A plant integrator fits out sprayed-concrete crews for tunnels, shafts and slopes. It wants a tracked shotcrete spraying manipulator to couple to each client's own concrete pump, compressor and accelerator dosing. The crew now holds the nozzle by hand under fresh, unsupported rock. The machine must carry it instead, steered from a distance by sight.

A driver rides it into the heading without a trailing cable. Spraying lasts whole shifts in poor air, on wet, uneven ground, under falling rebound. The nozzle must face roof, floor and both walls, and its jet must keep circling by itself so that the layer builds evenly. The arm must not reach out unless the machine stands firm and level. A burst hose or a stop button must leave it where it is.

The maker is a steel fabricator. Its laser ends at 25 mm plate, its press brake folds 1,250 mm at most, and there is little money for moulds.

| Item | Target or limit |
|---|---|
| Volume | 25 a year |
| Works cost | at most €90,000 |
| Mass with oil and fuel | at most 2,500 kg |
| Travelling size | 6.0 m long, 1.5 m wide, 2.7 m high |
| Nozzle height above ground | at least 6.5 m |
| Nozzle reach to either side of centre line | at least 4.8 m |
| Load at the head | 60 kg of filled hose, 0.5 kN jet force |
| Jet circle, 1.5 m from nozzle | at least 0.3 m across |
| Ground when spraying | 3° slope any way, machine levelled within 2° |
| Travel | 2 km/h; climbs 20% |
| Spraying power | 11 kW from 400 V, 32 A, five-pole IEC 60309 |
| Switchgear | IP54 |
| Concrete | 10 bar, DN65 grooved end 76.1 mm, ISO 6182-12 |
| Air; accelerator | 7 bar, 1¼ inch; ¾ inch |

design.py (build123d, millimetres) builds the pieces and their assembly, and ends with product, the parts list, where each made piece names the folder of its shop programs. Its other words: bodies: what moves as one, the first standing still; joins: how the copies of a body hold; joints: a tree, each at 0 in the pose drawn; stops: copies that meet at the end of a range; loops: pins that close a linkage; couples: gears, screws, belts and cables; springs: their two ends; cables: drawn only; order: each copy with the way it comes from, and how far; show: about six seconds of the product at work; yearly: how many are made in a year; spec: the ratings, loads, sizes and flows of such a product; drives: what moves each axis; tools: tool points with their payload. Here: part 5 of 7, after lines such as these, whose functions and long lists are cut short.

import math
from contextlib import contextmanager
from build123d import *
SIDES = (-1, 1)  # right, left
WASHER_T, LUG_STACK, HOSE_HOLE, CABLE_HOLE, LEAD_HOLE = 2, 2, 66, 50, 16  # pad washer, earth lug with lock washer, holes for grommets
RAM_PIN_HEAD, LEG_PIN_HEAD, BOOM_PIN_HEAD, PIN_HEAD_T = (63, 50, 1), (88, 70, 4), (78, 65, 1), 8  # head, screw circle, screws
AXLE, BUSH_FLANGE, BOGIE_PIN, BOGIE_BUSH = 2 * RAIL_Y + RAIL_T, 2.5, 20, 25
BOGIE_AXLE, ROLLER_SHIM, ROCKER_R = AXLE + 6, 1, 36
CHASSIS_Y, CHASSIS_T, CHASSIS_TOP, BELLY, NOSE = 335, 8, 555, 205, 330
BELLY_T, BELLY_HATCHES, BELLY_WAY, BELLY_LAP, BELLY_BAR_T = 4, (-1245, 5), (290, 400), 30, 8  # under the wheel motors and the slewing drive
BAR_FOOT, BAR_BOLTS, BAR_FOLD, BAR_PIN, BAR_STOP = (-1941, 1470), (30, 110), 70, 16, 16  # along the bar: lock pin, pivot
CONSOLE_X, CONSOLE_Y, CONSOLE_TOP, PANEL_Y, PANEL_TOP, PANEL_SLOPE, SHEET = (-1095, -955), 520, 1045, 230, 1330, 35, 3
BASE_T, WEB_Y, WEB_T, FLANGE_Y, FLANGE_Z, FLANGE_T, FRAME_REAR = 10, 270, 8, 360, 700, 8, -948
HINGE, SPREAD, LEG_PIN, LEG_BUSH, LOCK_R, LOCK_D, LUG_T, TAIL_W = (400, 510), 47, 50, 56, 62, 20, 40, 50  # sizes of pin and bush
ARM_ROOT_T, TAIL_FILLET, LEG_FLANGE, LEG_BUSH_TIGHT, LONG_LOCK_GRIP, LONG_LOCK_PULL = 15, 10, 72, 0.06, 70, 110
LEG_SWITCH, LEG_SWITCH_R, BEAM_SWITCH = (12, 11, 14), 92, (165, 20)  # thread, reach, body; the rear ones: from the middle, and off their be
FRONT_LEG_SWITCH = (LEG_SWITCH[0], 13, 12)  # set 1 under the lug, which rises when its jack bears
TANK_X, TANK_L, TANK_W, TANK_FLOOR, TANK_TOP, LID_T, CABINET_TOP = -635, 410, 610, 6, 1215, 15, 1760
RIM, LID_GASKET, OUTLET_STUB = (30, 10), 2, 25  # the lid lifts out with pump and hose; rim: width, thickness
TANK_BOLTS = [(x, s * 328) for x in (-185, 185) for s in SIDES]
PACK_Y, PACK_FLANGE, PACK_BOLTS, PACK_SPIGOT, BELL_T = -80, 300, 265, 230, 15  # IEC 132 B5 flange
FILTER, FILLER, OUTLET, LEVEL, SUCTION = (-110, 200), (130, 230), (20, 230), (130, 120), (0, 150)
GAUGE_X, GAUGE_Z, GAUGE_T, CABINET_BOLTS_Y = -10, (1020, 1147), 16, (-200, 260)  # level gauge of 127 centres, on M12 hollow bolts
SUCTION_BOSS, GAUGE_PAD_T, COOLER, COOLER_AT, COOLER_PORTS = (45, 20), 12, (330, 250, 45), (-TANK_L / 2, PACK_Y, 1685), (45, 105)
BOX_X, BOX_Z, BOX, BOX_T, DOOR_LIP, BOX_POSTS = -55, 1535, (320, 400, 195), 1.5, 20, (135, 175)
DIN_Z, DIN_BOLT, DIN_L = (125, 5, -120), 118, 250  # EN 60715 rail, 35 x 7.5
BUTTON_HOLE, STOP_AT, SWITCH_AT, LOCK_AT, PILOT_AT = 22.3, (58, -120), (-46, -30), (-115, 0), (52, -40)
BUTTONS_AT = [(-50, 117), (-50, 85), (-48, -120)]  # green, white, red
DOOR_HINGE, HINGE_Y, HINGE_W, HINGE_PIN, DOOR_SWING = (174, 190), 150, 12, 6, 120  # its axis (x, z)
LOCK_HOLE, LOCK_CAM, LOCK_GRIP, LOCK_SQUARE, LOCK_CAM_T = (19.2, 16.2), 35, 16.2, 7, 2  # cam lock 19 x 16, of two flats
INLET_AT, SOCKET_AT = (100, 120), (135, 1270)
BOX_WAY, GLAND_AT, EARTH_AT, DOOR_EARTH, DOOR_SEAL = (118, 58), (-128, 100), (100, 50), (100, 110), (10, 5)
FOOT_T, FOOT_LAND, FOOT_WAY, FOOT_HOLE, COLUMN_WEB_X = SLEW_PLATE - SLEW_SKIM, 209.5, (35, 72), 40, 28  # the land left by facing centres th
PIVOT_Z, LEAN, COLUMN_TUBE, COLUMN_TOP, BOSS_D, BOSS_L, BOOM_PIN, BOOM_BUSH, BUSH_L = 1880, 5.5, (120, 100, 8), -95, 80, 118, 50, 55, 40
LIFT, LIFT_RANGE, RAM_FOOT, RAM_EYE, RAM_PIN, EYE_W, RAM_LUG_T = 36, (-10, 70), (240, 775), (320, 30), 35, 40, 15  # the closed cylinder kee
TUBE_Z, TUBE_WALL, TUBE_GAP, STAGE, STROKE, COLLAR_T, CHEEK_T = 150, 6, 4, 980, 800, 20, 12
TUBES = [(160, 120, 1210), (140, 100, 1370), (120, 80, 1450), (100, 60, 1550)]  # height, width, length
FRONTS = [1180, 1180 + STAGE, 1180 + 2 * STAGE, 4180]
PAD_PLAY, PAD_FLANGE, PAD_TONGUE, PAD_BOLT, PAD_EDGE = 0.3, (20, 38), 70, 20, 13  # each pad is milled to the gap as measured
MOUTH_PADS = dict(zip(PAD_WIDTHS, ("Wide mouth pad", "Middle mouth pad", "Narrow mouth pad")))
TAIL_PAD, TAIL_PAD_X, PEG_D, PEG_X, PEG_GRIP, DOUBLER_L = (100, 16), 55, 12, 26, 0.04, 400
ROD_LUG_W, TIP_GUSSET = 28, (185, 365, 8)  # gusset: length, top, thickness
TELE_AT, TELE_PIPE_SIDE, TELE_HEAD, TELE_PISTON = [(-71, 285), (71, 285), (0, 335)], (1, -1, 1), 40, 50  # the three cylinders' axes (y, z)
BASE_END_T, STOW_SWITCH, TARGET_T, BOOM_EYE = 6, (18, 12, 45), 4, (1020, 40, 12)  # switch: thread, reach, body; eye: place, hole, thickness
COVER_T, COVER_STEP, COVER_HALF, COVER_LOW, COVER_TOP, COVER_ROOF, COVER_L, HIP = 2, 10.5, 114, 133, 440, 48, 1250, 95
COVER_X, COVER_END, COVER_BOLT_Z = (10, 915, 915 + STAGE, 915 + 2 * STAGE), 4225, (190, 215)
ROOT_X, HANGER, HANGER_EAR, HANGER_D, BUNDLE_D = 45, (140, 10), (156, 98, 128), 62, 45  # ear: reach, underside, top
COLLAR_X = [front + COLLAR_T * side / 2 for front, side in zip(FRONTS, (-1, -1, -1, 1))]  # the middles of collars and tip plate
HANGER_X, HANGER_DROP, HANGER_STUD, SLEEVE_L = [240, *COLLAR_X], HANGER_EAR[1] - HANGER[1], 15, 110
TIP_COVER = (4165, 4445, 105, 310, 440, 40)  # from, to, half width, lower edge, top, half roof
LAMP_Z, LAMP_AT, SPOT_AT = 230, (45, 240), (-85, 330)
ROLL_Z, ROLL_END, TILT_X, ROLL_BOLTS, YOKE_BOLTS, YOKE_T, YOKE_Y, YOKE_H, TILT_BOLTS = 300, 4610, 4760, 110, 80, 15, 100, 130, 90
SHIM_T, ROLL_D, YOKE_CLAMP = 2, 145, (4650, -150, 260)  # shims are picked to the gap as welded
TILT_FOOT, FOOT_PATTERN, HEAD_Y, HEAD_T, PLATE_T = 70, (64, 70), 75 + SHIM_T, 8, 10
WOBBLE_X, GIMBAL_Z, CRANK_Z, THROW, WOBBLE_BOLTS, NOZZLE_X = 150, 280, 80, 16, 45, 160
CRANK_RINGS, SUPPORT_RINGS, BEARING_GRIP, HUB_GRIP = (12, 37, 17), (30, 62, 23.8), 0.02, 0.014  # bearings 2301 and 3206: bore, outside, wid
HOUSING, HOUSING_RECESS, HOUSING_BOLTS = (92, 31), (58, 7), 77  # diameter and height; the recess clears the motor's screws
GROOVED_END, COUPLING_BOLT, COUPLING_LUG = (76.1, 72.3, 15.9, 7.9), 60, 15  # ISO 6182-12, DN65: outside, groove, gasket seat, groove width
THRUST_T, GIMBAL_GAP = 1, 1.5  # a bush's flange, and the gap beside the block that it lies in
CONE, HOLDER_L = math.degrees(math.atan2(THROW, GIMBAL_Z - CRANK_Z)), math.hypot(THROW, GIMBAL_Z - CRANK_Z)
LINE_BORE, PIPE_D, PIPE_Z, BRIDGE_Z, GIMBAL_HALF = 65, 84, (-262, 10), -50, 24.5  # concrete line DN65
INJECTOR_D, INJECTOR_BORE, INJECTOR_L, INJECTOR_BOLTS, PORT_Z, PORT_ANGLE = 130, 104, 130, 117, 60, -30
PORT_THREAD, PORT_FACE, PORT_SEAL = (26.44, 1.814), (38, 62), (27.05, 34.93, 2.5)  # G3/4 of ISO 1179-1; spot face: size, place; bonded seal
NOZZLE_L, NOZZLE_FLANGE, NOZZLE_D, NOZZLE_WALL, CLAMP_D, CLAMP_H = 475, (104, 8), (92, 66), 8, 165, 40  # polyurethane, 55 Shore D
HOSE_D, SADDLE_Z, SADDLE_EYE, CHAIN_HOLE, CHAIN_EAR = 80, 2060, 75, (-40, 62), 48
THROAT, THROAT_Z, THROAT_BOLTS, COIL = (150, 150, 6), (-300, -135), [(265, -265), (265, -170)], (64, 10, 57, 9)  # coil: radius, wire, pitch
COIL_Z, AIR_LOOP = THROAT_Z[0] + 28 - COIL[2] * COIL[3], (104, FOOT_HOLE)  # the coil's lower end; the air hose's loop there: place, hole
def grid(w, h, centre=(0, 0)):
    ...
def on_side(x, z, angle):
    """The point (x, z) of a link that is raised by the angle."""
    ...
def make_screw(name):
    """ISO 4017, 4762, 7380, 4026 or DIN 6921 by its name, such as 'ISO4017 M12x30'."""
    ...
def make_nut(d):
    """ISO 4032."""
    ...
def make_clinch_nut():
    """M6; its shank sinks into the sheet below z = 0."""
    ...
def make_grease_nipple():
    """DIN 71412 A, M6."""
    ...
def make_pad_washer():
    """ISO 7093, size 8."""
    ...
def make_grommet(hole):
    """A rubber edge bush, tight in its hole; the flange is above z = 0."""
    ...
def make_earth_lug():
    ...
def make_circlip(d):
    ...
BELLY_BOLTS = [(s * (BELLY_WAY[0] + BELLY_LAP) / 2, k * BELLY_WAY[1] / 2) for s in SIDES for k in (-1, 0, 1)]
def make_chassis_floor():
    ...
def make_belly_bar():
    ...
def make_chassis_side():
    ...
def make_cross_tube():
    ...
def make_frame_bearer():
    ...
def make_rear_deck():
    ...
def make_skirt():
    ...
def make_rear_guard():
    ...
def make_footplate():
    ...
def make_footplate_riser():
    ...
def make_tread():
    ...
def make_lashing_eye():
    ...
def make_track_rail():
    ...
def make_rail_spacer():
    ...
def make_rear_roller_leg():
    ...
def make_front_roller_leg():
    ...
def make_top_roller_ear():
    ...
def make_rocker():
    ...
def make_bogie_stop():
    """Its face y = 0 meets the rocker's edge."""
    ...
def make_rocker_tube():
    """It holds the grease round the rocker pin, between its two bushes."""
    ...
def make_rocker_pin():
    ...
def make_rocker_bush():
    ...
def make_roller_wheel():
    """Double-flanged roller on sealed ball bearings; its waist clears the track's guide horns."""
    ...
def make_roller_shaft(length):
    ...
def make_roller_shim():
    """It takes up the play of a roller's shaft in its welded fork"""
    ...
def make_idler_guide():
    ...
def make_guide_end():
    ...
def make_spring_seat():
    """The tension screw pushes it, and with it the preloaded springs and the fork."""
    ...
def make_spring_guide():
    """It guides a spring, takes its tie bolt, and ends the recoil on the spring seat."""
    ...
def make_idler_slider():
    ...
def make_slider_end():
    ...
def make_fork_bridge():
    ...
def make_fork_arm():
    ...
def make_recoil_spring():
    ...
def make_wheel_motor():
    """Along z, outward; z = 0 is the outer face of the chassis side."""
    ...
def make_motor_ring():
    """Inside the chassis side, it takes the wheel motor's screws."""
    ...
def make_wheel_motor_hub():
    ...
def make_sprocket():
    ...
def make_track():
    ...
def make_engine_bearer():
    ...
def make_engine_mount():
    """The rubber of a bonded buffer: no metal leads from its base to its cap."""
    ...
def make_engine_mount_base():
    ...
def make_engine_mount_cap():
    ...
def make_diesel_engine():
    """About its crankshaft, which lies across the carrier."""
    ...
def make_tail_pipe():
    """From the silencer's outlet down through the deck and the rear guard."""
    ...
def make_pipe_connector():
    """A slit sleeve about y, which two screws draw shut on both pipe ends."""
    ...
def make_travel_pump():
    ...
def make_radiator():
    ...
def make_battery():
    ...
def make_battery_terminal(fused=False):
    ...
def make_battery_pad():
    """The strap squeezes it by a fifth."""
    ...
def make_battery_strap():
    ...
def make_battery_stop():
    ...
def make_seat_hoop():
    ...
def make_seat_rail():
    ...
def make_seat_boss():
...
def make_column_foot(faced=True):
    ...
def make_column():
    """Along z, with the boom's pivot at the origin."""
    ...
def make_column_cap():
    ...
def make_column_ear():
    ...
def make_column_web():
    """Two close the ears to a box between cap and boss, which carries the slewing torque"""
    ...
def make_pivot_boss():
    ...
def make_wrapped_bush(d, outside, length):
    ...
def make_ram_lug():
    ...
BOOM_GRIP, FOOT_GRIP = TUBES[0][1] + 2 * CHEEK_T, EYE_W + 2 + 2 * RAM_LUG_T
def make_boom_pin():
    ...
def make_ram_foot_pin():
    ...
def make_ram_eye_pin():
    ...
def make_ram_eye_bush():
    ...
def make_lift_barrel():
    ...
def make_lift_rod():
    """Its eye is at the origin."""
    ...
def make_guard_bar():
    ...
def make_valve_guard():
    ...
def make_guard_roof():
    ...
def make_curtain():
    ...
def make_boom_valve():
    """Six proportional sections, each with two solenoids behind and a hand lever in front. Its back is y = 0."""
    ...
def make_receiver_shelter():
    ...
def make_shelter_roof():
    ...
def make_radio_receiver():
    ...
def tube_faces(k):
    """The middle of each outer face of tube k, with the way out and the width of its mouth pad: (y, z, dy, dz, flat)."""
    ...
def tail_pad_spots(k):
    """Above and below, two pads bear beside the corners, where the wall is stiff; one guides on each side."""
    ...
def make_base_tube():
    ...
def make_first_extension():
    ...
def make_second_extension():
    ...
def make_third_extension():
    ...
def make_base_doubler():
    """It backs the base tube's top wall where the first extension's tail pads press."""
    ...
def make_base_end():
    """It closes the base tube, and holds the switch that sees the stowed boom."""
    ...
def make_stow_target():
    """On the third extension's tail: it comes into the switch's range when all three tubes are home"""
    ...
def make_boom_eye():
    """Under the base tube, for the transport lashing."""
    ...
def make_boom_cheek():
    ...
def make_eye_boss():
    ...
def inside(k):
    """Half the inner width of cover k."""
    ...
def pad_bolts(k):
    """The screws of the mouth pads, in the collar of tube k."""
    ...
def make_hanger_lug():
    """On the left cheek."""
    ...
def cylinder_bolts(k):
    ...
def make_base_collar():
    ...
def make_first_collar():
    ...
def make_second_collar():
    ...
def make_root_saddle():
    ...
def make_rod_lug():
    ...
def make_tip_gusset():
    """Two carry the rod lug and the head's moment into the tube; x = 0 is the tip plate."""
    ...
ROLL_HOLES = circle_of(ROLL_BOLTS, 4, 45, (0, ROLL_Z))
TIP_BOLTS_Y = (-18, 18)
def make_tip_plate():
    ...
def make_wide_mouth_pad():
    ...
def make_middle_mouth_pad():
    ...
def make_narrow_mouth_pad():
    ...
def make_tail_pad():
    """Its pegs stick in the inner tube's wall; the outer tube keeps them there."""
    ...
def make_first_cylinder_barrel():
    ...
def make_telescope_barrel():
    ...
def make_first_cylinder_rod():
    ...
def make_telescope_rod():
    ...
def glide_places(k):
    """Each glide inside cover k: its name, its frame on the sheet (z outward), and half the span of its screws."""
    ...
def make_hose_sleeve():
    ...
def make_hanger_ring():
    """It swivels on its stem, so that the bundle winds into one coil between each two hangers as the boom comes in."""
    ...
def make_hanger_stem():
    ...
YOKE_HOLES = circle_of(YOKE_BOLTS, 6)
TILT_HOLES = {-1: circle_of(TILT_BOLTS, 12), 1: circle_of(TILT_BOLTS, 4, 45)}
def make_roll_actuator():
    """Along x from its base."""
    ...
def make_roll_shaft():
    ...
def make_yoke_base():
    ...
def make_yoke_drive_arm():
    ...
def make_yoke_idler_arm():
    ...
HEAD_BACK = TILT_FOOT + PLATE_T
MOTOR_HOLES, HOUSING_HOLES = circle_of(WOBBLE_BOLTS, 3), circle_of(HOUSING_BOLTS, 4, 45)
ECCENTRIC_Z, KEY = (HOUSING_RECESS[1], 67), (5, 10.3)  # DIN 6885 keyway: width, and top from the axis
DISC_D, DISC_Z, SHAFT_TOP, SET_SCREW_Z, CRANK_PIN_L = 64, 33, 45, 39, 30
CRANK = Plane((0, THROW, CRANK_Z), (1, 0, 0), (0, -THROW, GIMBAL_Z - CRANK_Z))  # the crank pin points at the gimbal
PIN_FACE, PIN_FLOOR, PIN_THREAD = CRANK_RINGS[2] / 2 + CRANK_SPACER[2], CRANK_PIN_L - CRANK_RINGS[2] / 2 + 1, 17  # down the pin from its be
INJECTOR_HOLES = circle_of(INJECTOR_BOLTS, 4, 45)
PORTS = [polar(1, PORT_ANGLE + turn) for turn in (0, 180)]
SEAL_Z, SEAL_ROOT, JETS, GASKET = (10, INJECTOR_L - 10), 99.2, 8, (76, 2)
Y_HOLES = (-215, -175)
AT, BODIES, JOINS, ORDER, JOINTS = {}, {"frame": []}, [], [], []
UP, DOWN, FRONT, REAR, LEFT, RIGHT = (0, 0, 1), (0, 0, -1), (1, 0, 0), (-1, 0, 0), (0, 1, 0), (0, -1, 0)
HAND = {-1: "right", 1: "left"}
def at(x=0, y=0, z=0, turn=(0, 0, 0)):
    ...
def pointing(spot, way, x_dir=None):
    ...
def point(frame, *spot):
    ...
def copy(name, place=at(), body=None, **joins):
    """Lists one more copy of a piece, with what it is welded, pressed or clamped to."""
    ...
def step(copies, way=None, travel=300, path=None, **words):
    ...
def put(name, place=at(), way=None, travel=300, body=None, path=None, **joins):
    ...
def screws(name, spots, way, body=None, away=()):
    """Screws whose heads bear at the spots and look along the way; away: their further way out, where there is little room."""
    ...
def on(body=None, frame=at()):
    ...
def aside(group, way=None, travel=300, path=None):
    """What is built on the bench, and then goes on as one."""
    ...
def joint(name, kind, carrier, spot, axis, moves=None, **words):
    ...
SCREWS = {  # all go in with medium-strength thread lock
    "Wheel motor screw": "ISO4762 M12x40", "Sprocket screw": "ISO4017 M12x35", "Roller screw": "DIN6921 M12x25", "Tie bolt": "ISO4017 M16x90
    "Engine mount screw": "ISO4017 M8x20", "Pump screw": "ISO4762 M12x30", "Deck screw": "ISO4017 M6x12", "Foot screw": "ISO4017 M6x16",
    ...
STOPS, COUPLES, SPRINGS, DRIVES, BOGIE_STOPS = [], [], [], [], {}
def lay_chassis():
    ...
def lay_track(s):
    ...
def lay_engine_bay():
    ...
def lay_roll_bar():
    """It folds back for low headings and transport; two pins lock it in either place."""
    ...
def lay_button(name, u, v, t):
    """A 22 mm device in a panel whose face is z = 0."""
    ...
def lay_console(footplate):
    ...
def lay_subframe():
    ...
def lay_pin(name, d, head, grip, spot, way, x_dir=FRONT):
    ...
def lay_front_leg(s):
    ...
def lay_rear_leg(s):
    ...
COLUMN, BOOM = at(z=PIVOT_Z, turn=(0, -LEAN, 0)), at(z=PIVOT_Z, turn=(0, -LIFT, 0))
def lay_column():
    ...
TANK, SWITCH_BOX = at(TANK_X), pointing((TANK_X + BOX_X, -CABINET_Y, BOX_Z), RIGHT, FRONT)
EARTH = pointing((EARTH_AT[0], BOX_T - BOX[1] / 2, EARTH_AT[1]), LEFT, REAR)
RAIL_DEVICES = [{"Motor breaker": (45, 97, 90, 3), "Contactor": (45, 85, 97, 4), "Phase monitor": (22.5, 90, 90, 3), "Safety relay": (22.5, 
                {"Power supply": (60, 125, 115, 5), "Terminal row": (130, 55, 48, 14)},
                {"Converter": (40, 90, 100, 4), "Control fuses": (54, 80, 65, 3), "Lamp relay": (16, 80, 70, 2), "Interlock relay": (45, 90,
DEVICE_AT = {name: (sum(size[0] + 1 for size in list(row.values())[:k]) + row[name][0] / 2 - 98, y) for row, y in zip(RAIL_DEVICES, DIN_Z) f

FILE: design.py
def lay_door(leaves):
    x, z = DOOR_HINGE
    with aside("door", UP), on("door", at(z=DOOR_Z)):
        door = put("Switch box door", at(turn=(0, 180, 0)))
        for s in SIDES:
            put("Hinge knuckle", at(x, s * (HINGE_Y - HINGE_W - 0.3), z - DOOR_Z), FRONT, 50, weld=door)
        with on(frame=pointing((*DOOR_EARTH, -BOX_T), DOWN, FRONT)):
            put("Door stud", at(), UP, 30, weld=door)
            put("Earth lug", at(z=STUD_FLANGE), UP, 30)
            put("Earth nut", at(z=STUD_FLANGE + LUG_STACK), UP, 30)
        put("Door seal", at(z=-BOX_T), DOWN, 30, glue=door)
        for name, spot in zip(("Stop button", "Main switch", "Pilot lamp", "Start button", "Reset button", "Off button"), (STOP_AT, SWITCH_AT, PILOT_AT, *BUTTONS_AT)):
            lay_button(name, *spot, BOX_T)
        barrel, plug = step([copy("Door lock", at(*LOCK_AT)), copy("Door lock plug", at(*LOCK_AT), "door lock")], UP, 30)
        put("Door lock nut", at(*LOCK_AT, -BOX_T), DOWN, 30)
        cam = put("Door lock cam", at(*LOCK_AT), DOWN, 30, "door lock")
        screws("Panel screw", [(*LOCK_AT, -LOCK_GRIP - LOCK_CAM_T)], DOWN, "door lock")
    for s, leaf in zip(SIDES, leaves):
        put("Hinge pin", pointing((x, s * (HINGE_Y + HINGE_W / 2), z), (0, -s, 0)), (0, s, 0), 30, press=leaf)
    joint("door", "hinge", "frame", (x, 0, z), LEFT, range=[0, DOOR_SWING], after={"door lock": 90}, holds_by=[cam, "Door keeper-1"])
    joint("door lock", "hinge", "door", (*LOCK_AT, DOOR_Z), UP, range=[0, 90], holds_by=[barrel, plug])
    STOPS.append({"joint": "door", "at": DOOR_SWING, "between": [door, leaves[0]]})

def lay_power_pack():
    with aside("oil tank", UP, 600), on(frame=TANK):
        floor = put("Tank floor", at(z=FLANGE_Z))
        front = put("Tank front wall", at(z=TANK_LOW), UP, weld=floor)
        rear = put("Tank rear wall", at(z=TANK_LOW, turn=(0, 0, 180)), UP, 600, weld=[floor, front])
        put("Gauge pad", at(GAUGE_X, SHEET - TANK_W / 2), LEFT, 50, weld=front)
        put("Suction boss", at(*SUCTION, FLANGE_Z), DOWN, 50, weld=floor)
        put("Tank rim", at(z=RIM_Z), UP, weld=[front, rear])
        put("Suction outlet", pointing((*SUCTION, FLANGE_Z - SUCTION_BOSS[1]), DOWN), DOWN, 30)
        put("Level gauge", at(GAUGE_X, -TANK_W / 2), RIGHT)
        step([copy("Gauge bolt", pointing((GAUGE_X, -TANK_W / 2 - GAUGE_T, z), RIGHT)) for z in GAUGE_Z], RIGHT, 40)
        put("Tank gasket", at(z=LID_Z - 0.9 * LID_GASKET), UP, 50)
        with aside("tank lid", UP, 600):  # the pump's hose is made up here, on the bench
            put("Tank lid", at(z=TANK_TOP))
            with on(frame=at(0, PACK_Y, TANK_TOP)):
                with aside("pump set", UP, 500):
                    put("Bell housing")
                    _, shaft = step([copy("Boom pump", at(z=-BELL_L)), copy("Boom pump shaft", at(z=-BELL_L), "pump shaft")], DOWN)
                    screws("Pump screw", [(s * 73, 0, -BELL_L - 14) for s in SIDES], DOWN)
                    coupling = put("Shaft coupling", at(z=22 - BELL_L), UP, body="pump shaft", press=shaft)
                step([copy("Pump motor", at(z=BELL_T)), copy("Pump motor rotor", at(z=BELL_T), "pump shaft", press=coupling)], UP)
                joint("pump shaft", "hinge", "frame", (0, 0, 0), UP)
                screws("Motor screw", [(x, y, BELL_T + 14) for x, y in PACK_HOLES], UP)
            put("Return filter", at(*FILTER, TANK_TOP), UP)
            screws("Seat screw", [(x, y, TANK_TOP + 10) for x, y in FILTER_HOLES], UP)
            for name, spot in (("Filler breather", FILLER), ("Pressure outlet", OUTLET), ("Level switch", LEVEL)):
                put(name, at(*spot, TANK_TOP), UP, 50)
        screws("Lid screw", [(x, y, TANK_TOP) for x, y in LID_BOLTS], UP)
    screws("Bracket screw", [(TANK_X + x, y, TANK_LOW) for x, y in TANK_BOLTS], UP)
    with aside("cabinet", UP, 600):
        with on(frame=TANK):
            side = put("Cabinet side")
            put("Cabinet roof", at(), UP, 600, weld=side)
            put("Oil cooler", at(*COOLER_AT), LEFT, 600)
            screws("Bracket screw", [(-CABINET_X, COOLER_AT[1] + y, COOLER_AT[2] + z) for y, z in COOLER_HOLES], REAR)
            put("Remote socket", pointing((SOCKET_AT[0], -CABINET_Y, SOCKET_AT[1]), RIGHT, FRONT), RIGHT)
            screws("Cover screw", [(x, -TANK_W / 2, z) for x, z in SOCKET_HOLES], LEFT)
        with on(frame=SWITCH_BOX):
            with aside("switch box", UP):
                case = put("Switch box")
                for s, name in zip(SIDES, ("Switch box floor", "Switch box top")):
                    put(name, at(y=s * (BOX[1] - BOX_T) / 2), (0, s, 0), weld=case)
                put("Door keeper", at(BOX_T - BOX[0] / 2, LOCK_AT[1], DOOR_Z - LOCK_GRIP), UP, 50, weld=case)
                leaves = [put("Hinge leaf", at(DOOR_HINGE[0], s * HINGE_Y, DOOR_HINGE[1]), FRONT, 50, weld=case) for s in SIDES]
                put("Cable entry", at(*BOX_WAY, BOX_T), UP, 30, press=case)
                with on(frame=pointing((GLAND_AT[0], -BOX[1] / 2, GLAND_AT[1]), RIGHT)):
                    lay_button("Cable gland", 0, 0, BOX_T)
                with on(frame=EARTH):
                    screws("Earth stud", [(0, 0, -BOX_T)], DOWN)
                    put("Earth lug", at(), UP, 30)
                    put("Earth nut", at(z=LUG_STACK), UP, 30)
                inlet = pointing((BOX[0] / 2, INLET_AT[1], INLET_AT[0]), FRONT, DOWN)
                step([copy(name, inlet) for name in ("Mains inlet", "Mains coupler ring", "Mains coupler")], FRONT)
                screws("Panel screw", [(BOX[0] / 2 - BOX_T, y, z) for y, z in INLET_HOLES], REAR)
            screws("Deck screw", [(x, y, BOX_T) for x, y in BOX_HOLES], UP)
            step([copy("Box nut", pointing((x, y, -SHEET), DOWN)) for x, y in BOX_HOLES], DOWN, 30)
            for row, y in zip(RAIL_DEVICES, DIN_Z):
                with aside(f"rail {len(AT.get('DIN rail', [])) + 1}", UP):
                    rail = put("DIN rail", at(0, y, BOX_T))
                    for name in row:
                        put(name, at(*DEVICE_AT[name], BOX_T), UP, 30, snap=rail)
            screws("Panel screw", [(x, y, BOX_T + 1) for x, y in DIN_HOLES], UP)
            step([copy("Panel nut", pointing((x, y, -SHEET), DOWN)) for x, y in DIN_HOLES], DOWN, 30)
            lay_door(leaves)
    for s in SIDES:
        screws("Cover screw", [(TANK_X + s * CABINET_X, y, TANK_TOP - LID_T / 2) for y in CABINET_BOLTS_Y], (s, 0, 0), away=[(s * 20, 0, 0), (0, 0, 700)])


STAGES, HANGERS = ("boom", "first stage", "second stage", "third stage"), [f"hanger {k + 1}" for k in range(len(HANGER_X))]


def lay_extension(k):
    """Cylinder k on the collar before, then tube k with its pads."""
    carrier, stage, mouth, axis = STAGES[k - 1], STAGES[k], FRONTS[k - 1], TELE_AT[k - 1]
    place = at(mouth, *axis, (90 + 90 * TELE_PIPE_SIDE[k - 1], 0, 0))
    unit, pull, push = ("Telescope cylinder", 14500, 23800) if k > 1 else ("First cylinder", 23800, 37300)
    barrel, ram = step([copy(f"{unit} barrel", place, carrier), copy(f"{unit} rod", place, stage)], FRONT, 900)
    screws("Cylinder screw", [(mouth + TELE_HEAD, y, z) for y, z in cylinder_bolts(k - 1)], FRONT, carrier)
    with aside(stage, FRONT, 800), on(stage, at(FRONTS[k])):
        tube = put(("First", "Second", "Third")[k - 1] + " extension")
        if k < 3:
            put(("First", "Second")[k - 1] + " collar", at(), FRONT, weld=tube)
        else:
            lug = put("Rod lug", at(mouth + STAGE - FRONTS[k]), UP, weld=tube)
            plate = put("Tip plate", at(), FRONT, weld=tube)
            for s in SIDES:
                put("Tip gusset", at(y=s * (ROD_LUG_W + TIP_GUSSET[2]) / 2), UP, weld=[tube, lug, plate])
            put("Stow target", at(-TUBES[k][2], 0, TUBE_Z), REAR, 50, weld=tube)
        for u, v, du, dv in tail_pad_spots(k):
            put("Tail pad", pointing((TAIL_PAD_X - TUBES[k][2], u, v), (0, du, dv), FRONT), (0, du, dv), 20, press=tube)  # tight or not, the outer tube keeps it in
    screws("Rod screw", [(mouth + STAGE, *axis)], FRONT, stage)
    with on(carrier):
        for u, v, du, dv, flat in tube_faces(k):
            put(MOUTH_PADS[flat], pointing((mouth, u, v), (0, du, dv), FRONT), FRONT, 90)
        for u, v in pad_bolts(k - 1):
            put("Pad washer", pointing((mouth + PAD_FLANGE[0], u, v), FRONT), FRONT, 20)
            screws("Pad screw", [(mouth + PAD_FLANGE[0] + WASHER_T, u, v)], FRONT)
    name = f"telescope {k}"
    joint(name, "slide", carrier, (mouth, 0, TUBE_Z), FRONT, stage, range=[-STROKE, 0])  # the three share one valve section, and move one after another
    STOPS.extend({"joint": name, "at": end, "between": [ram, barrel]} for end in (-STROKE, 0))
    DRIVES.append({"joint": name, "by": [barrel, ram], "rated": pull, "peak": push, "speed": 100, "brake": True})  # rated: pull, peak: push; its brake is a holding valve


def lay_boom():
    with aside("boom", UP, 500), on("boom", BOOM):
        tube, tail = put("Base tube", at(FRONTS[0])), FRONTS[0] - TUBES[0][2]
        collar = put("Base collar", at(FRONTS[0]), FRONT, weld=tube)
        put("Base doubler", at(FRONTS[0] - COLLAR_T, 0, TUBE_Z + TUBES[0][0] / 2), UP, weld=[tube, collar])
        put("Root saddle", at(ROOT_X), UP, weld=tube)
        put("Base end", at(tail, 0, TUBE_Z), REAR, 50, weld=tube)
        put("Boom eye", at(BOOM_EYE[0], 0, TUBE_Z - TUBES[0][0] / 2), DOWN, 50, weld=tube)
        for s in SIDES:
            with aside(f"{HAND[s]} cheek", (0, s, 0)):
                cheek = put("Boom cheek", at(y=s * (BOOM_GRIP - CHEEK_T) / 2), weld=tube)
                put("Eye boss", pointing((RAM_EYE[0], s * TUBES[0][1] / 2, RAM_EYE[1]), (0, -s, 0)), (0, -s, 0), weld=cheek)
        put("Hanger lug", at(HANGER_X[0]), LEFT, 50, weld=cheek)
        put("Stow switch", pointing((tail - BASE_END_T, 0, TUBE_Z), REAR), REAR, 30)
        for k in (1, 2, 3):
            lay_extension(k)
        for name, x, carrier in zip(HANGERS, HANGER_X, ("boom", *STAGES)):
            with on(frame=at(x, *HANGER)):
                _, ring = step([copy("Hanger stem", at(), carrier), copy("Hanger ring", at(), name)], DOWN, 30)
                put("Hose sleeve", at(), FRONT, 100, name, press=ring)
                joint(name, "hinge", carrier, (0, 0, HANGER_DROP / 2), UP, holds_by="load")
    with on("boom", BOOM):
        lay_pin("Boom pin", BOOM_PIN, BOOM_PIN_HEAD, BOOM_GRIP, (0, BOOM_GRIP / 2, 0), LEFT)
        lay_pin("Ram eye pin", RAM_PIN, RAM_PIN_HEAD, BOOM_GRIP, (RAM_EYE[0], BOOM_GRIP / 2, RAM_EYE[1]), LEFT)


def lay_covers():
    with on("third stage", BOOM):
        put("Tip cover", at(TIP_COVER[0]), UP)
        screws("Cover screw", [(COLLAR_X[3], y, TIP_COVER[4]) for y in TIP_BOLTS_Y], UP)
    for k, name in enumerate(("Root cover", "First cover", "Second cover", "Front cover")):
        with on(STAGES[k], BOOM):
            with aside(name.lower(), UP, 400):
                cover = put(name, at(COVER_X[k]))
                if k == 3:
                    put("Front cover band", at(COVER_X[k] + COVER_L), FRONT, weld=cover)
                if k == 0:
                    put("Root cover end", at(COVER_X[k]), REAR, weld=cover)
                    for s in SIDES:
                        put("Lamp arm", at(0, s * COVER_HALF, LAMP_Z, (90 - 90 * s, 0, 0)), (0, s, 0), weld=cover)
                    for s in SIDES:
                        put("Floodlight", at(LAMP_AT[0], s * LAMP_AT[1], LAMP_Z + 3), UP)
                        screws("Seat screw", [(LAMP_AT[0], s * LAMP_AT[1], LAMP_Z - 3)], DOWN)
                        put("Spot lamp", at(SPOT_AT[0], s * SPOT_AT[1], LAMP_Z - 3), DOWN)
                        screws("Seat screw", [(SPOT_AT[0], s * SPOT_AT[1], LAMP_Z + 3)], UP)
                for kind, seat, half in glide_places(k) if k else []:
                    with on(frame=at(COVER_X[k]) * seat.location):
                        with aside(f"{kind.lower()} {len(AT.get(kind, [])) + 1}", DOWN, 50):
                            pad = put(kind)
                            step([copy("Glide insert", at(s * half), press=pad) for s in SIDES], UP, 10)  # knurled, and set in hot
                        screws("Glide screw", [(s * half, 0, COVER_T) for s in SIDES], UP)
            lands = [COLLAR_X[k], *([ROOT_X] if k == 0 else [])]
            for s in SIDES:
                screws("Cover screw", [(x, s * (inside(k) + COVER_T), z) for x in lands for z in COVER_BOLT_Z], (0, s, 0))


YOKE = BOOM * at(TILT_X, 0, ROLL_Z)
HEAD = YOKE * at(turn=(0, LIFT, 0))
HOLDER = HEAD * at(WOBBLE_X, 0, GIMBAL_Z, (CONE, 0, 0))
INJECTOR = HOLDER * at(NOZZLE_X, 0, PIPE_Z[1])


def lay_wobble():
    """In the head frame, about the wobble motor's axis."""
    step([copy("Wobble motor", at(z=-PLATE_T)), copy("Wobble motor shaft", at(z=-PLATE_T), "crank")], DOWN)
    screws("Injector screw", [(x, y, 0) for x, y in MOTOR_HOLES], UP)
    with aside("crank", UP, 80):
        housing, seat = put("Crank housing"), at(z=HOUSING_RECESS[1])
        inner, _ = step([copy("Support bearing inner", seat, "crank"), copy("Support bearing outer", seat, press=housing)], UP, 40)
        put("Eccentric", at(), UP, 60, "crank", press=inner)
    screws("Housing screw", [(x, y, HOUSING[1]) for x, y in HOUSING_HOLES], UP)
    screws("Eccentric set screw", [(KEY[1] - 0.3 + 16, 0, SET_SCREW_Z)], FRONT, "crank")
    with on("crank", CRANK.location):
        put("Crank spacer", at(z=-PIN_FACE), UP, 60)
        _, race = step([copy("Crank bearing ball"), copy("Crank bearing race", at(), "holder")], UP, 60)
        put("Crank pin", at(z=CRANK_RINGS[2] / 2 - CRANK_PIN_L), UP, 60)
    with aside("holder", path=[(0, *on_side(0, 16, CONE)), (0, 0, 400)]), on("holder", at(z=GIMBAL_Z, turn=(CONE, 0, 0))):
        pipe = put("Concrete pipe", at(NOZZLE_X))
        bridge = put("Holder bridge", at(z=BRIDGE_Z), UP, weld=pipe)
        put("Holder foot", at(z=-HOLDER_L), DOWN, weld=pipe, press=race)
        put("Pipe flange", at(NOZZLE_X, 0, PIPE_Z[1]), UP, weld=pipe)
        put("Inner holder lug", at(-GIMBAL_HALF - GIMBAL_GAP - HEAD_T), UP, weld=bridge)
        put("Outer holder lug", at(GIMBAL_HALF + GIMBAL_GAP), UP, weld=bridge)
        with on(frame=at(NOZZLE_X, 0, PIPE_Z[0])):
            tail = put("Hose tail", at(), DOWN, 100)
            for s in SIDES:
                put("Coupling half", at(turn=(0, 0, 90 - 90 * s)), (0, s, 0), 100, clamp=[pipe, tail])
            for s in SIDES:
                screws("Coupling screw", [(s * COUPLING_BOLT, s * COUPLING_LUG, 0)], (0, s, 0))
    with aside("gimbal", UP), on("gimbal", at(z=GIMBAL_Z)):
        gimbal = put("Gimbal block")
        for s in SIDES:
            put("Gimbal bush", pointing((s * GIMBAL_HALF, 0, 0), (s, 0, 0), UP), (s, 0, 0), 20, press=gimbal)
    put("Gimbal pin", pointing((GIMBAL_HALF + GIMBAL_GAP, 0, GIMBAL_Z), REAR), REAR, 100, "holder")
    for s in SIDES:
        put("Gimbal trunnion", pointing((0, s * (HEAD_Y - GIMBAL_GAP), GIMBAL_Z), (0, s, 0)), (0, s, 0), 40, "gimbal")
    joint("wobble", "hinge", "head", (0, 0, CRANK_Z), UP, "crank")
    joint("gimbal", "hinge", "head", (0, 0, GIMBAL_Z), LEFT)
    joint("holder", "hinge", "gimbal", (0, 0, GIMBAL_Z), FRONT)


def lay_head():
    base = FRONTS[3] + COLLAR_T
    with on("third stage", BOOM):
        step([copy("Roll actuator", at(base, 0, ROLL_Z)), copy("Roll actuator shaft", at(base, 0, ROLL_Z), "yoke")], FRONT)
        screws("Actuator screw", [(FRONTS[3], y, z) for y, z in ROLL_HOLES], REAR)
    with on("yoke", YOKE):
        with aside("yoke", FRONT):
            plate = put("Yoke base", at(ROLL_END - TILT_X))
            for s, name in zip(SIDES, ("Yoke drive arm", "Yoke idler arm")):
                put(name, at(y=s * (YOKE_Y + PLATE_T / 2) + SHIM_T * (s > 0)), (0, s, 0), weld=plate)
        screws("Yoke screw", [(ROLL_END - TILT_X + YOKE_T, y, z) for y, z in YOKE_HOLES], FRONT)
        put("Yoke clamp", at(YOKE_CLAMP[0] - TILT_X, YOKE_CLAMP[1], YOKE_CLAMP[2] - ROLL_Z), RIGHT, 30)
        joint("roll", "hinge", "third stage", (ROLL_END - TILT_X, 0, 0), FRONT, "yoke", range=[-180, 180])
        joint("tilt", "hinge", "yoke", (0, 0, 0), RIGHT, "head", range=[LIFT - 90, LIFT + 90])
    with on("head", HEAD), aside("head", FRONT):
        back = put("Head back", at(TILT_FOOT))
        shelf = put("Wobble plate", at(WOBBLE_X), FRONT, weld=back)
        sides = [put("Head side", at(y=s * (HEAD_Y + HEAD_T / 2)), (0, s, 0), weld=[back, shelf]) for s in SIDES]
        for s, side in zip(SIDES, sides):
            put("Trunnion bush", pointing((WOBBLE_X, s * HEAD_Y, GIMBAL_Z), (0, -s, 0), UP), (0, -s, 0), 20, press=side)
        step([copy("Tilt actuator"), copy("Tilt actuator shaft", at(turn=(0, -LIFT, 0)), "yoke")], REAR)
        screws("Head screw", [(HEAD_BACK, y, z) for y, z in grid(*FOOT_PATTERN)], FRONT)
        with on(frame=at(WOBBLE_X)):
            lay_wobble()
        with on("holder", HEAD.inverse() * INJECTOR):
            with aside("injector", UP):
                put("Injector ring")
                step([copy("Injector seal", at(z=z)) for z in SEAL_Z], in_place="opened")  # stretched over the ring's ends
                put("Injector body", at(), UP)
                put("Injector gasket", at(), DOWN, 20)
                for u, v in PORTS:
                    with on(frame=pointing((u * PORT_FACE[1], v * PORT_FACE[1], PORT_Z), (u, v, 0))):
                        put("Port seal", at(), UP, 30)
                        put("Air nipple", at(z=PORT_SEAL[2]), UP, 30)
            for x, y in INJECTOR_HOLES:
                screws("Injector screw", [(x, y, -PLATE_T)], DOWN)
            put("Nozzle", at(z=INJECTOR_L), UP)
            put("Nozzle clamp", at(z=INJECTOR_L), UP, 500)
            screws("Clamp screw", [(x, y, INJECTOR_L + CLAMP_H) for x, y in INJECTOR_HOLES], UP)
        with aside("hose guard", FRONT), on(frame=at(WOBBLE_X + NOZZLE_X)):
            throat = put("Hose throat")
            coil = put("Guard spring", at(z=COIL_Z), DOWN, 60, weld=throat)
            loop = put("Guard ring", at(z=COIL_Z), DOWN, 60, weld=coil)
            put("Foot grommet", at(AIR_LOOP[0], 0, COIL_Z + PLATE_T / 2), UP, 12, press=loop)
            put("Throat liner", at(), UP, 150)
            put("Air divider", at(THROAT[0] / 2), FRONT)
            for name, z in zip(("Liner screw", "Injector screw"), Y_HOLES):
                screws(name, [(THROAT[0] / 2 + 14, 0, z)], FRONT)
        for s in SIDES:
            put("Throat shim", at(y=s * (HEAD_Y - SHIM_T / 2)), FRONT, 150)
            screws("Throat screw", [(x, s * (HEAD_Y + HEAD_T), z) for x, z in THROAT_BOLTS], (0, s, 0))
    with on("yoke", YOKE):
        screws("Tilt flange screw", [(x, -YOKE_Y - PLATE_T, z) for x, z in TILT_HOLES[-1]], RIGHT)
        put("Tilt shim", at(y=YOKE_Y), UP, 150)
        screws("Idler flange screw", [(x, YOKE_Y + SHIM_T + PLATE_T, z) for x, z in TILT_HOLES[1]], LEFT)


HOOK = point(BOOM, FRONTS[2] - COLLAR_T, CHAIN_HOLE[0], CHAIN_HOLE[1] - CHAIN_EAR / 2)


def lay_saddle():
    put("Hose saddle", at(*HOOK[:2], SADDLE_Z), RIGHT, body="saddle")
    joint("hose chain", "cord", "second stage", HOOK, DOWN, "saddle", range=[-600, 0])


def lay_belly():
    for x in BELLY_HATCHES:
        put("Belly plate", at(x, 0, BELLY), DOWN, 100)
        screws("Bracket screw", [(x + u, v, BELLY - BELLY_T) for u, v in BELLY_BOLTS], DOWN)


with aside("chassis"):
    FOOTPLATE = lay_chassis()
for side in SIDES:
    lay_track(side)
lay_engine_bay()
lay_roll_bar()
lay_console(FOOTPLATE)
lay_subframe()
for side in SIDES:
    lay_front_leg(side)
    lay_rear_leg(side)
lay_column()
lay_power_pack()
lay_boom()
lay_head()
lay_covers()
lay_saddle()
lay_belly()


def copies(name, piece):
    return [place * piece for place in AT[name]]


if __name__ == "__main__":
    assembly = Compound(children=[
        *copies("Chassis floor", make_chassis_floor()),  # Chassis floor
        *copies("Belly bar", make_belly_bar()),  # Belly bar
        *copies("Chassis side", make_chassis_side()),  # Chassis side
        *copies("Cross tube", make_cross_tube()),  # Cross tube
        *copies("Motor ring", make_motor_ring()),  # Motor ring
        *copies("Frame bearer", make_frame_bearer()),  # Frame bearer
        *copies("Lashing eye", make_lashing_eye()),  # Lashing eye
        *copies("Track rail", make_track_rail()),  # Track rail
        *copies("Rail spacer", make_rail_spacer()),  # Rail spacer
        *copies("Rocker tube", make_rocker_tube()),  # Rocker tube
        *copies("Bogie stop", make_bogie_stop()),  # Bogie stop
        *copies("Idler guide", make_idler_guide()),  # Idler guide
        *copies("Guide end", make_guide_end()),  # Guide end
        *copies("Rear roller leg", make_rear_roller_leg()),  # Rear roller leg
        *copies("Front roller leg", make_front_roller_leg()),  # Front roller leg
        *copies("Top roller ear", make_top_roller_ear()),  # Top roller ear
        *copies("Rear guard", make_rear_guard()),  # Rear guard
        *copies("Post bearer", make_post_bearer()),  # Post bearer
        *copies("Rear deck", make_rear_deck()),  # Rear deck
        *copies("Engine bearer", make_engine_bearer()),  # Engine bearer
        *copies("Seat pad", make_seat_pad()),  # Seat pad
        *copies("Battery stop", make_battery_stop()),  # Battery stop
        *copies("Roll bar post", make_roll_bar_post()),  # Roll bar post
        *copies("Roll bar hinge", make_roll_bar_hinge()),  # Roll bar hinge
        *copies("Roll bar stop", make_roll_bar_stop()),  # Roll bar stop
        *copies("Footplate riser", make_footplate_riser()),  # Footplate riser
        *copies("Skirt", make_skirt()),  # Skirt
        *copies("Footplate", make_footplate()),  # Footplate
        *copies("Wheel motor", make_wheel_motor()),  # Wheel motor
        *copies("Wheel motor hub", make_wheel_motor_hub()),  # Wheel motor hub
        *copies("Wheel motor screw", make_screw(SCREWS["Wheel motor screw"])),  # Wheel motor screw
        *copies("Sprocket", make_sprocket()),  # Sprocket
        *copies("Sprocket screw", make_screw(SCREWS["Sprocket screw"])),  # Sprocket screw
        *copies("Recoil spring", make_recoil_spring()),  # Recoil spring
        *copies("Spring seat", make_spring_seat()),  # Spring seat
        *copies("Idler slider", make_idler_slider()),  # Idler slider
        *copies("Slider end", make_slider_end()),  # Slider end
        *copies("Spring guide", make_spring_guide()),  # Spring guide
        *copies("Fork bridge", make_fork_bridge()),  # Fork bridge
        *copies("Fork arm", make_fork_arm()),  # Fork arm
        *copies("Track roller wheel", make_roller_wheel()),  # Track roller wheel
        *copies("Track roller shaft", make_roller_shaft(AXLE - 2 * ROLLER_SHIM)),  # Track roller shaft
        *copies("Roller shim", make_roller_shim()),  # Roller shim
        *copies("Roller screw", make_screw(SCREWS["Roller screw"])),  # Roller screw
        *copies("Tie bolt", make_screw(SCREWS["Tie bolt"])),  # Tie bolt
        *copies("Tension screw", make_screw(SCREWS["Tension screw"])),  # Tension screw
        *copies("Tension nut", make_nut(20)),  # Tension nut
        *copies("Rocker bush", make_rocker_bush()),  # Rocker bush
        *copies("Rocker pin", make_rocker_pin()),  # Rocker pin
        *copies("Grease nipple", make_grease_nipple()),  # Grease nipple
        *copies("Rocker", make_rocker()),  # Rocker
        *copies("Bogie roller wheel", make_roller_wheel()),  # Bogie roller wheel
        *copies("Bogie roller shaft", make_roller_shaft(BOGIE_AXLE)),  # Bogie roller shaft
        *copies("Engine mount base", make_engine_mount_base()),  # Engine mount base
        *copies("Rubber track", make_track()),  # Rubber track
        *copies("Engine mount", make_engine_mount()),  # Engine mount
        *copies("Engine mount cap", make_engine_mount_cap()),  # Engine mount cap
        *copies("Diesel engine", make_diesel_engine()),  # Diesel engine
        *copies("Pipe connector", make_pipe_connector()),  # Pipe connector
        *copies("Tail pipe", make_tail_pipe()),  # Tail pipe
        *copies("Seat screw", make_screw(SCREWS["Seat screw"])),  # Seat screw
        *copies("Travel pump", make_travel_pump()),  # Travel pump
        *copies("Pump screw", make_screw(SCREWS["Pump screw"])),  # Pump screw
        *copies("Engine mount screw", make_screw(SCREWS["Engine mount screw"])),  # Engine mount screw
        *copies("Radiator", make_radiator()),  # Radiator
        *copies("Deck screw", make_screw(SCREWS["Deck screw"])),  # Deck screw
        *copies("Battery", make_battery()),  # Battery
        *copies("Battery terminal", make_battery_terminal()),  # Battery terminal
        *copies("Fused battery terminal", make_battery_terminal(fused=True)),  # Fused battery terminal
        *copies("Battery strap", make_battery_strap()),  # Battery strap
        *copies("Battery pad", make_battery_pad()),  # Battery pad
        *copies("Seat foot", make_seat_foot()),  # Seat foot
        *copies("Seat hoop", make_seat_hoop()),  # Seat hoop

        *copies("Seat rail", make_seat_rail()),  # Seat rail
        *copies("Seat boss", make_seat_boss()),  # Seat boss
        *copies("Seat frame screw", make_screw(SCREWS["Seat frame screw"])),  # Seat frame screw
        *copies("Foot screw", make_screw(SCREWS["Foot screw"])),  # Foot screw
        *copies("Hood", make_hood()),  # Hood
        *copies("Hood trim", make_hood_trim()),  # Hood trim
        *copies("Seat", make_seat()),  # Seat
        *copies("Seat bolt", make_screw(SCREWS["Seat bolt"])),  # Seat bolt
        *copies("Roll bar", make_roll_bar()),  # Roll bar
        *copies("Roll bar sleeve", make_roll_bar_sleeve()),  # Roll bar sleeve
        *copies("Grab handle", make_grab_handle()),  # Grab handle
        *copies("Lead grommet", make_grommet(LEAD_HOLE)),  # Lead grommet
        *copies("Lamp visor", make_lamp_visor()),  # Lamp visor
        *copies("Roll bar lamp", make_spot_lamp()),  # Roll bar lamp
        *copies("Bracket screw", make_screw(SCREWS["Bracket screw"])),  # Bracket screw
        *copies("Roll bar bolt", make_screw(SCREWS["Roll bar bolt"])),  # Roll bar bolt
        *copies("Roll bar nut", make_nut(16)),  # Roll bar nut
        *copies("Roll bar pin", make_lock_pin(BAR_PIN, 80)),  # Roll bar pin
        *copies("Tread", make_tread()),  # Tread
        *copies("Console", make_console()),  # Console
        *copies("Clinch nut", make_clinch_nut()),  # Clinch nut
        *copies("Console floor", make_console_floor()),  # Console floor
        *copies("Console lid", make_console_lid()),  # Console lid
        *copies("Lever panel", make_lever_panel()),  # Lever panel
        *copies("Panel cheek", make_panel_cheek()),  # Panel cheek
        *copies("Short handrail", make_short_handrail()),  # Short handrail
        *copies("Short mid rail", make_short_mid_rail()),  # Short mid rail
        *copies("Long handrail", make_long_handrail()),  # Long handrail
        *copies("Long mid rail", make_long_mid_rail()),  # Long mid rail
        *copies("Lever valve", make_lever_valve()),  # Lever valve
        *copies("Stop legend", make_stop_legend()),  # Stop legend
        *copies("Stop button", make_panel_device(40, 38)),  # Stop button
        *copies("Fixing ring", make_panel_ring()),  # Fixing ring
        *copies("Ignition switch", make_panel_device(24, 18)),  # Ignition switch
        *copies("Charge lamp", make_panel_device(29.5, 16)),  # Charge lamp
        *copies("Fuel tank", make_fuel_tank()),  # Fuel tank
        *copies("Console panel", make_console_panel()),  # Console panel
        *copies("Console screw", make_screw(SCREWS["Console screw"])),  # Console screw
        *copies("Base plate", make_base_plate()),  # Base plate
        *copies("Slew seat", make_slew_seat()),  # Slew seat
        *copies("Front web", make_front_web()),  # Front web
        *copies("Side web", make_side_web()),  # Side web
        *copies("Side rib", make_side_rib()),  # Side rib
        *copies("Top flange", make_top_flange()),  # Top flange
        *copies("Front rib", make_front_rib()),  # Front rib
        *copies("Leg stop", make_leg_stop()),  # Leg stop
        *copies("Tow hook", make_tow_hook()),  # Tow hook
        *copies("Slew stop", make_slew_stop()),  # Slew stop
        *copies("Hinge plate", make_hinge_plate()),  # Hinge plate
        *copies("Right gusset", make_right_gusset()),  # Right gusset
        *copies("Left gusset", make_left_gusset()),  # Left gusset
        *copies("Sleeve wall", make_sleeve_wall()),  # Sleeve wall
        *copies("Beam sleeve", make_beam_sleeve()),  # Beam sleeve
        *copies("Sleeve doubler", make_sleeve_doubler()),  # Sleeve doubler
        *copies("Sleeve stub", make_sleeve_stub()),  # Sleeve stub
        *copies("Sleeve shelf", make_sleeve_shelf()),  # Sleeve shelf
        *copies("Sleeve post", make_sleeve_post()),  # Sleeve post
        *copies("Front leg switch", make_sensor(*FRONT_LEG_SWITCH)),  # Front leg switch
        *copies("Leg switch", make_sensor(*LEG_SWITCH)),  # Leg switch
        *copies("Sensor box", make_sensor_box()),  # Sensor box
        *copies("Sensor box screw", make_screw(SCREWS["Sensor box screw"])),  # Sensor box screw
        *copies("Slewing drive housing", make_slew_housing()),  # Slewing drive housing
        *copies("Slewing drive motor", make_slew_motor()),  # Slewing drive motor
        *copies("Slewing drive ring", make_slew_ring()),  # Slewing drive ring
        *copies("Slewing drive screw", make_screw(SCREWS["Slewing drive screw"])),  # Slewing drive screw
        *copies("Frame screw", make_screw(SCREWS["Frame screw"])),  # Frame screw
        *copies("Arm tube", make_arm_tube()),  # Arm tube
        *copies("Arm root", make_arm_root()),  # Arm root
        *copies("Jack pad", make_jack_pad()),  # Jack pad
        *copies("Arm cheek", make_arm_cheek()),  # Arm cheek
        *copies("Arm flare", make_arm_flare()),  # Arm flare
        *copies("Arm lug", make_arm_lug()),  # Arm lug
        *copies("Leg bush", make_leg_bush()),  # Leg bush
        *copies("Arm clamp", make_arm_clamp()),  # Arm clamp
        *copies("Arm clamp screw", make_screw(SCREWS["Arm clamp screw"])),  # Arm clamp screw
        *copies("Leg pin", make_leg_pin()),  # Leg pin
        *copies("Keeper screw", make_screw(SCREWS["Keeper screw"])),  # Keeper screw
        *copies("Long lock pin", make_lock_pin(LOCK_D, LONG_LOCK_GRIP)),  # Long lock pin
        *copies("Lock pin", make_lock_pin(LOCK_D, 40)),  # Lock pin
        *copies("Jack barrel", make_jack_barrel()),  # Jack barrel
        *copies("Jack check valve", make_jack_check_valve()),  # Jack check valve
        *copies("Jack rod", make_jack_rod()),  # Jack rod
        *copies("Jack foot", make_jack_foot()),  # Jack foot
        *copies("Jack switch", make_jack_switch()),  # Jack switch
        *copies("Jack screw", make_screw(SCREWS["Jack screw"])),  # Jack screw
        *copies("Rear beam", make_rear_beam()),  # Rear beam
        *copies("Beam stop screw", make_screw(SCREWS["Beam stop screw"])),  # Beam stop screw
        *copies("Pad brace", make_pad_brace()),  # Pad brace
        *copies("Tall jack pad", make_tall_jack_pad()),  # Tall jack pad
        *copies("Column foot", make_column_foot()),  # Column foot
        *copies("Ram lug", make_ram_lug()),  # Ram lug
        *copies("Column", make_column()),  # Column
        *copies("Column cap", make_column_cap()),  # Column cap
        *copies("Column ear", make_column_ear()),  # Column ear
        *copies("Pivot boss", make_pivot_boss()),  # Pivot boss
        *copies("Column web", make_column_web()),  # Column web
        *copies("Guard bar", make_guard_bar()),  # Guard bar
        *copies("Pivot bush", make_wrapped_bush(BOOM_PIN, BOOM_BUSH, BUSH_L)),  # Pivot bush
        *copies("Foot grommet", make_grommet(FOOT_HOLE)),  # Foot grommet
        *copies("Lift cylinder barrel", make_lift_barrel()),  # Lift cylinder barrel
        *copies("Lift cylinder rod", make_lift_rod()),  # Lift cylinder rod
        *copies("Ram eye bush", make_ram_eye_bush()),  # Ram eye bush
        *copies("Ram foot pin", make_ram_foot_pin()),  # Ram foot pin
        *copies("Circlip 35", make_circlip(35)),  # Circlip 35
        *copies("Column screw", make_screw(SCREWS["Column screw"])),  # Column screw
        *copies("Deck cover", make_deck_cover()),  # Deck cover
        *copies("Hose grommet", make_grommet(HOSE_HOLE)),  # Hose grommet
        *copies("Cover foot screw", make_screw(SCREWS["Cover foot screw"])),  # Cover foot screw
        *copies("Deck hatch", make_deck_hatch()),  # Deck hatch
        *copies("Valve guard", make_valve_guard()),  # Valve guard
        *copies("Guard roof", make_guard_roof()),  # Guard roof
        *copies("Receiver shelter", make_receiver_shelter()),  # Receiver shelter
        *copies("Shelter roof", make_shelter_roof()),  # Shelter roof
        *copies("Boom valve", make_boom_valve()),  # Boom valve
        *copies("Radio receiver", make_radio_receiver()),  # Radio receiver
        *copies("Cover screw", make_screw(SCREWS["Cover screw"])),  # Cover screw
        *copies("Curtain", make_curtain()),  # Curtain
        *copies("Panel screw", make_screw(SCREWS["Panel screw"])),  # Panel screw
        *copies("Panel nut", make_nut(5)),  # Panel nut
        *copies("Tank floor", make_tank_floor()),  # Tank floor
        *copies("Tank front wall", make_tank_front_wall()),  # Tank front wall
        *copies("Tank rear wall", make_tank_rear_wall()),  # Tank rear wall
        *copies("Gauge pad", make_gauge_pad()),  # Gauge pad
        *copies("Suction boss", make_suction_boss()),  # Suction boss
        *copies("Tank rim", make_tank_rim()),  # Tank rim
        *copies("Tank lid", make_tank_lid()),  # Tank lid
        *copies("Suction outlet", make_suction_outlet()),  # Suction outlet
        *copies("Level gauge", make_level_gauge()),  # Level gauge
        *copies("Gauge bolt", make_gauge_bolt()),  # Gauge bolt
        *copies("Tank gasket", make_tank_gasket()),  # Tank gasket
        *copies("Bell housing", make_bell_housing()),  # Bell housing
        *copies("Boom pump", make_boom_pump()),  # Boom pump
        *copies("Boom pump shaft", make_boom_pump_shaft()),  # Boom pump shaft
        *copies("Shaft coupling", make_shaft_coupling()),  # Shaft coupling
        *copies("Pump motor", make_pump_motor()),  # Pump motor
        *copies("Pump motor rotor", make_pump_motor_rotor()),  # Pump motor rotor
        *copies("Motor screw", make_screw(SCREWS["Motor screw"])),  # Motor screw
        *copies("Return filter", make_return_filter()),  # Return filter
        *copies("Filler breather", make_filler_breather()),  # Filler breather
        *copies("Pressure outlet", make_pressure_outlet()),  # Pressure outlet
        *copies("Level switch", make_level_switch()),  # Level switch
        *copies("Lid screw", make_screw(SCREWS["Lid screw"])),  # Lid screw
        *copies("Cabinet side", make_cabinet_side()),  # Cabinet side
        *copies("Cabinet roof", make_cabinet_roof()),  # Cabinet roof
        *copies("Oil cooler", make_oil_cooler()),  # Oil cooler
        *copies("Remote socket", make_remote_socket()),  # Remote socket
        *copies("Switch box", make_switch_box()),  # Switch box
        *copies("Switch box floor", make_switch_box_floor()),  # Switch box floor
        *copies("Switch box top", make_switch_box_top()),  # Switch box top
        *copies("Door keeper", make_door_keeper()),  # Door keeper
        *copies("Hinge leaf", make_hinge_leaf()),  # Hinge leaf
        *copies("Cable entry", make_cable_entry()),  # Cable entry
        *copies("Cable gland", make_cable_gland()),  # Cable gland
        *copies("Earth stud", make_screw(SCREWS["Earth stud"])),  # Earth stud
        *copies("Earth lug", make_earth_lug()),  # Earth lug
        *copies("Earth nut", make_nut(6)),  # Earth nut
        *copies("Mains inlet", make_mains_inlet()),  # Mains inlet
        *copies("Mains coupler ring", make_mains_coupler_ring()),  # Mains coupler ring
        *copies("Mains coupler", make_mains_coupler()),  # Mains coupler
        *copies("Box nut", make_nut(6)),  # Box nut
        *copies("DIN rail", make_din_rail()),  # DIN rail
        *copies("Motor breaker", make_rail_device(*RAIL_DEVICES[0]["Motor breaker"])),  # Motor breaker
        *copies("Contactor", make_rail_device(*RAIL_DEVICES[0]["Contactor"])),  # Contactor
        *copies("Phase monitor", make_rail_device(*RAIL_DEVICES[0]["Phase monitor"])),  # Phase monitor
        *copies("Safety relay", make_rail_device(*RAIL_DEVICES[0]["Safety relay"])),  # Safety relay
        *copies("Fuse holder", make_rail_device(*RAIL_DEVICES[0]["Fuse holder"])),  # Fuse holder
        *copies("Power supply", make_rail_device(*RAIL_DEVICES[1]["Power supply"])),  # Power supply
        *copies("Terminal row", make_rail_device(*RAIL_DEVICES[1]["Terminal row"])),  # Terminal row
        *copies("Converter", make_rail_device(*RAIL_DEVICES[2]["Converter"])),  # Converter
        *copies("Control fuses", make_rail_device(*RAIL_DEVICES[2]["Control fuses"])),  # Control fuses
        *copies("Lamp relay", make_rail_device(*RAIL_DEVICES[2]["Lamp relay"])),  # Lamp relay
        *copies("Interlock relay", make_rail_device(*RAIL_DEVICES[2]["Interlock relay"])),  # Interlock relay
        *copies("Tilt switch", make_rail_device(*RAIL_DEVICES[2]["Tilt switch"])),  # Tilt switch
        *copies("Switch box door", make_switch_box_door()),  # Switch box door
        *copies("Hinge knuckle", make_hinge_knuckle()),  # Hinge knuckle
        *copies("Door stud", make_door_stud()),  # Door stud
        *copies("Door seal", make_door_seal()),  # Door seal
        *copies("Main switch", make_panel_device(88, 8, square=True)),  # Main switch
        *copies("Main switch handle", make_switch_handle()),  # Main switch handle
        *copies("Pilot lamp", make_panel_device(29.5, 16)),  # Pilot lamp
        *copies("Start button", make_panel_device(26, 14)),  # Start button
        *copies("Reset button", make_panel_device(26, 14)),  # Reset button
        *copies("Off button", make_panel_device(26, 14)),  # Off button
        *copies("Door lock", make_door_lock()),  # Door lock
        *copies("Door lock plug", make_door_lock_plug()),  # Door lock plug
        *copies("Door lock nut", make_door_lock_nut()),  # Door lock nut
        *copies("Door lock cam", make_door_lock_cam()),  # Door lock cam
        *copies("Hinge pin", make_hinge_pin()),  # Hinge pin
        *copies("Base tube", make_base_tube()),  # Base tube
        *copies("Base collar", make_base_collar()),  # Base collar
        *copies("Base doubler", make_base_doubler()),  # Base doubler
        *copies("Root saddle", make_root_saddle()),  # Root saddle
        *copies("Base end", make_base_end()),  # Base end
        *copies("Boom eye", make_boom_eye()),  # Boom eye
        *copies("Boom cheek", make_boom_cheek()),  # Boom cheek
        *copies("Eye boss", make_eye_boss()),  # Eye boss
        *copies("Hanger lug", make_hanger_lug()),  # Hanger lug
        *copies("Stow switch", make_sensor(*STOW_SWITCH)),  # Stow switch
        *copies("First cylinder barrel", make_first_cylinder_barrel()),  # First cylinder barrel
        *copies("First cylinder rod", make_first_cylinder_rod()),  # First cylinder rod
        *copies("Telescope cylinder barrel", make_telescope_barrel()),  # Telescope cylinder barrel
        *copies("Telescope cylinder rod", make_telescope_rod()),  # Telescope cylinder rod
        *copies("Cylinder screw", make_screw(SCREWS["Cylinder screw"])),  # Cylinder screw
        *copies("First extension", make_first_extension()),  # First extension
        *copies("First collar", make_first_collar()),  # First collar
        *copies("Tail pad", make_tail_pad()),  # Tail pad
        *copies("Rod screw", make_screw(SCREWS["Rod screw"])),  # Rod screw
        *copies("Wide mouth pad", make_wide_mouth_pad()),  # Wide mouth pad
        *copies("Narrow mouth pad", make_narrow_mouth_pad()),  # Narrow mouth pad
        *copies("Pad washer", make_pad_washer()),  # Pad washer
        *copies("Pad screw", make_screw(SCREWS["Pad screw"])),  # Pad screw
        *copies("Second extension", make_second_extension()),  # Second extension
        *copies("Second collar", make_second_collar()),  # Second collar
        *copies("Middle mouth pad", make_middle_mouth_pad()),  # Middle mouth pad
        *copies("Third extension", make_third_extension()),  # Third extension
        *copies("Rod lug", make_rod_lug()),  # Rod lug
        *copies("Tip plate", make_tip_plate()),  # Tip plate
        *copies("Tip gusset", make_tip_gusset()),  # Tip gusset
        *copies("Stow target", make_stow_target()),  # Stow target
        *copies("Hanger stem", make_hanger_stem()),  # Hanger stem
        *copies("Hanger ring", make_hanger_ring()),  # Hanger ring
        *copies("Hose sleeve", make_hose_sleeve()),  # Hose sleeve
        *copies("Boom pin", make_boom_pin()),  # Boom pin
        *copies("Circlip 50", make_circlip(50)),  # Circlip 50
        *copies("Ram eye pin", make_ram_eye_pin()),  # Ram eye pin
        *copies("Roll actuator", make_roll_actuator()),  # Roll actuator
        *copies("Roll actuator shaft", make_roll_shaft()),  # Roll actuator shaft
        *copies("Actuator screw", make_screw(SCREWS["Actuator screw"])),  # Actuator screw
        *copies("Yoke base", make_yoke_base()),  # Yoke base
        *copies("Yoke drive arm", make_yoke_drive_arm()),  # Yoke drive arm
        *copies("Yoke idler arm", make_yoke_idler_arm()),  # Yoke idler arm
        *copies("Yoke screw", make_screw(SCREWS["Yoke screw"])),  # Yoke screw
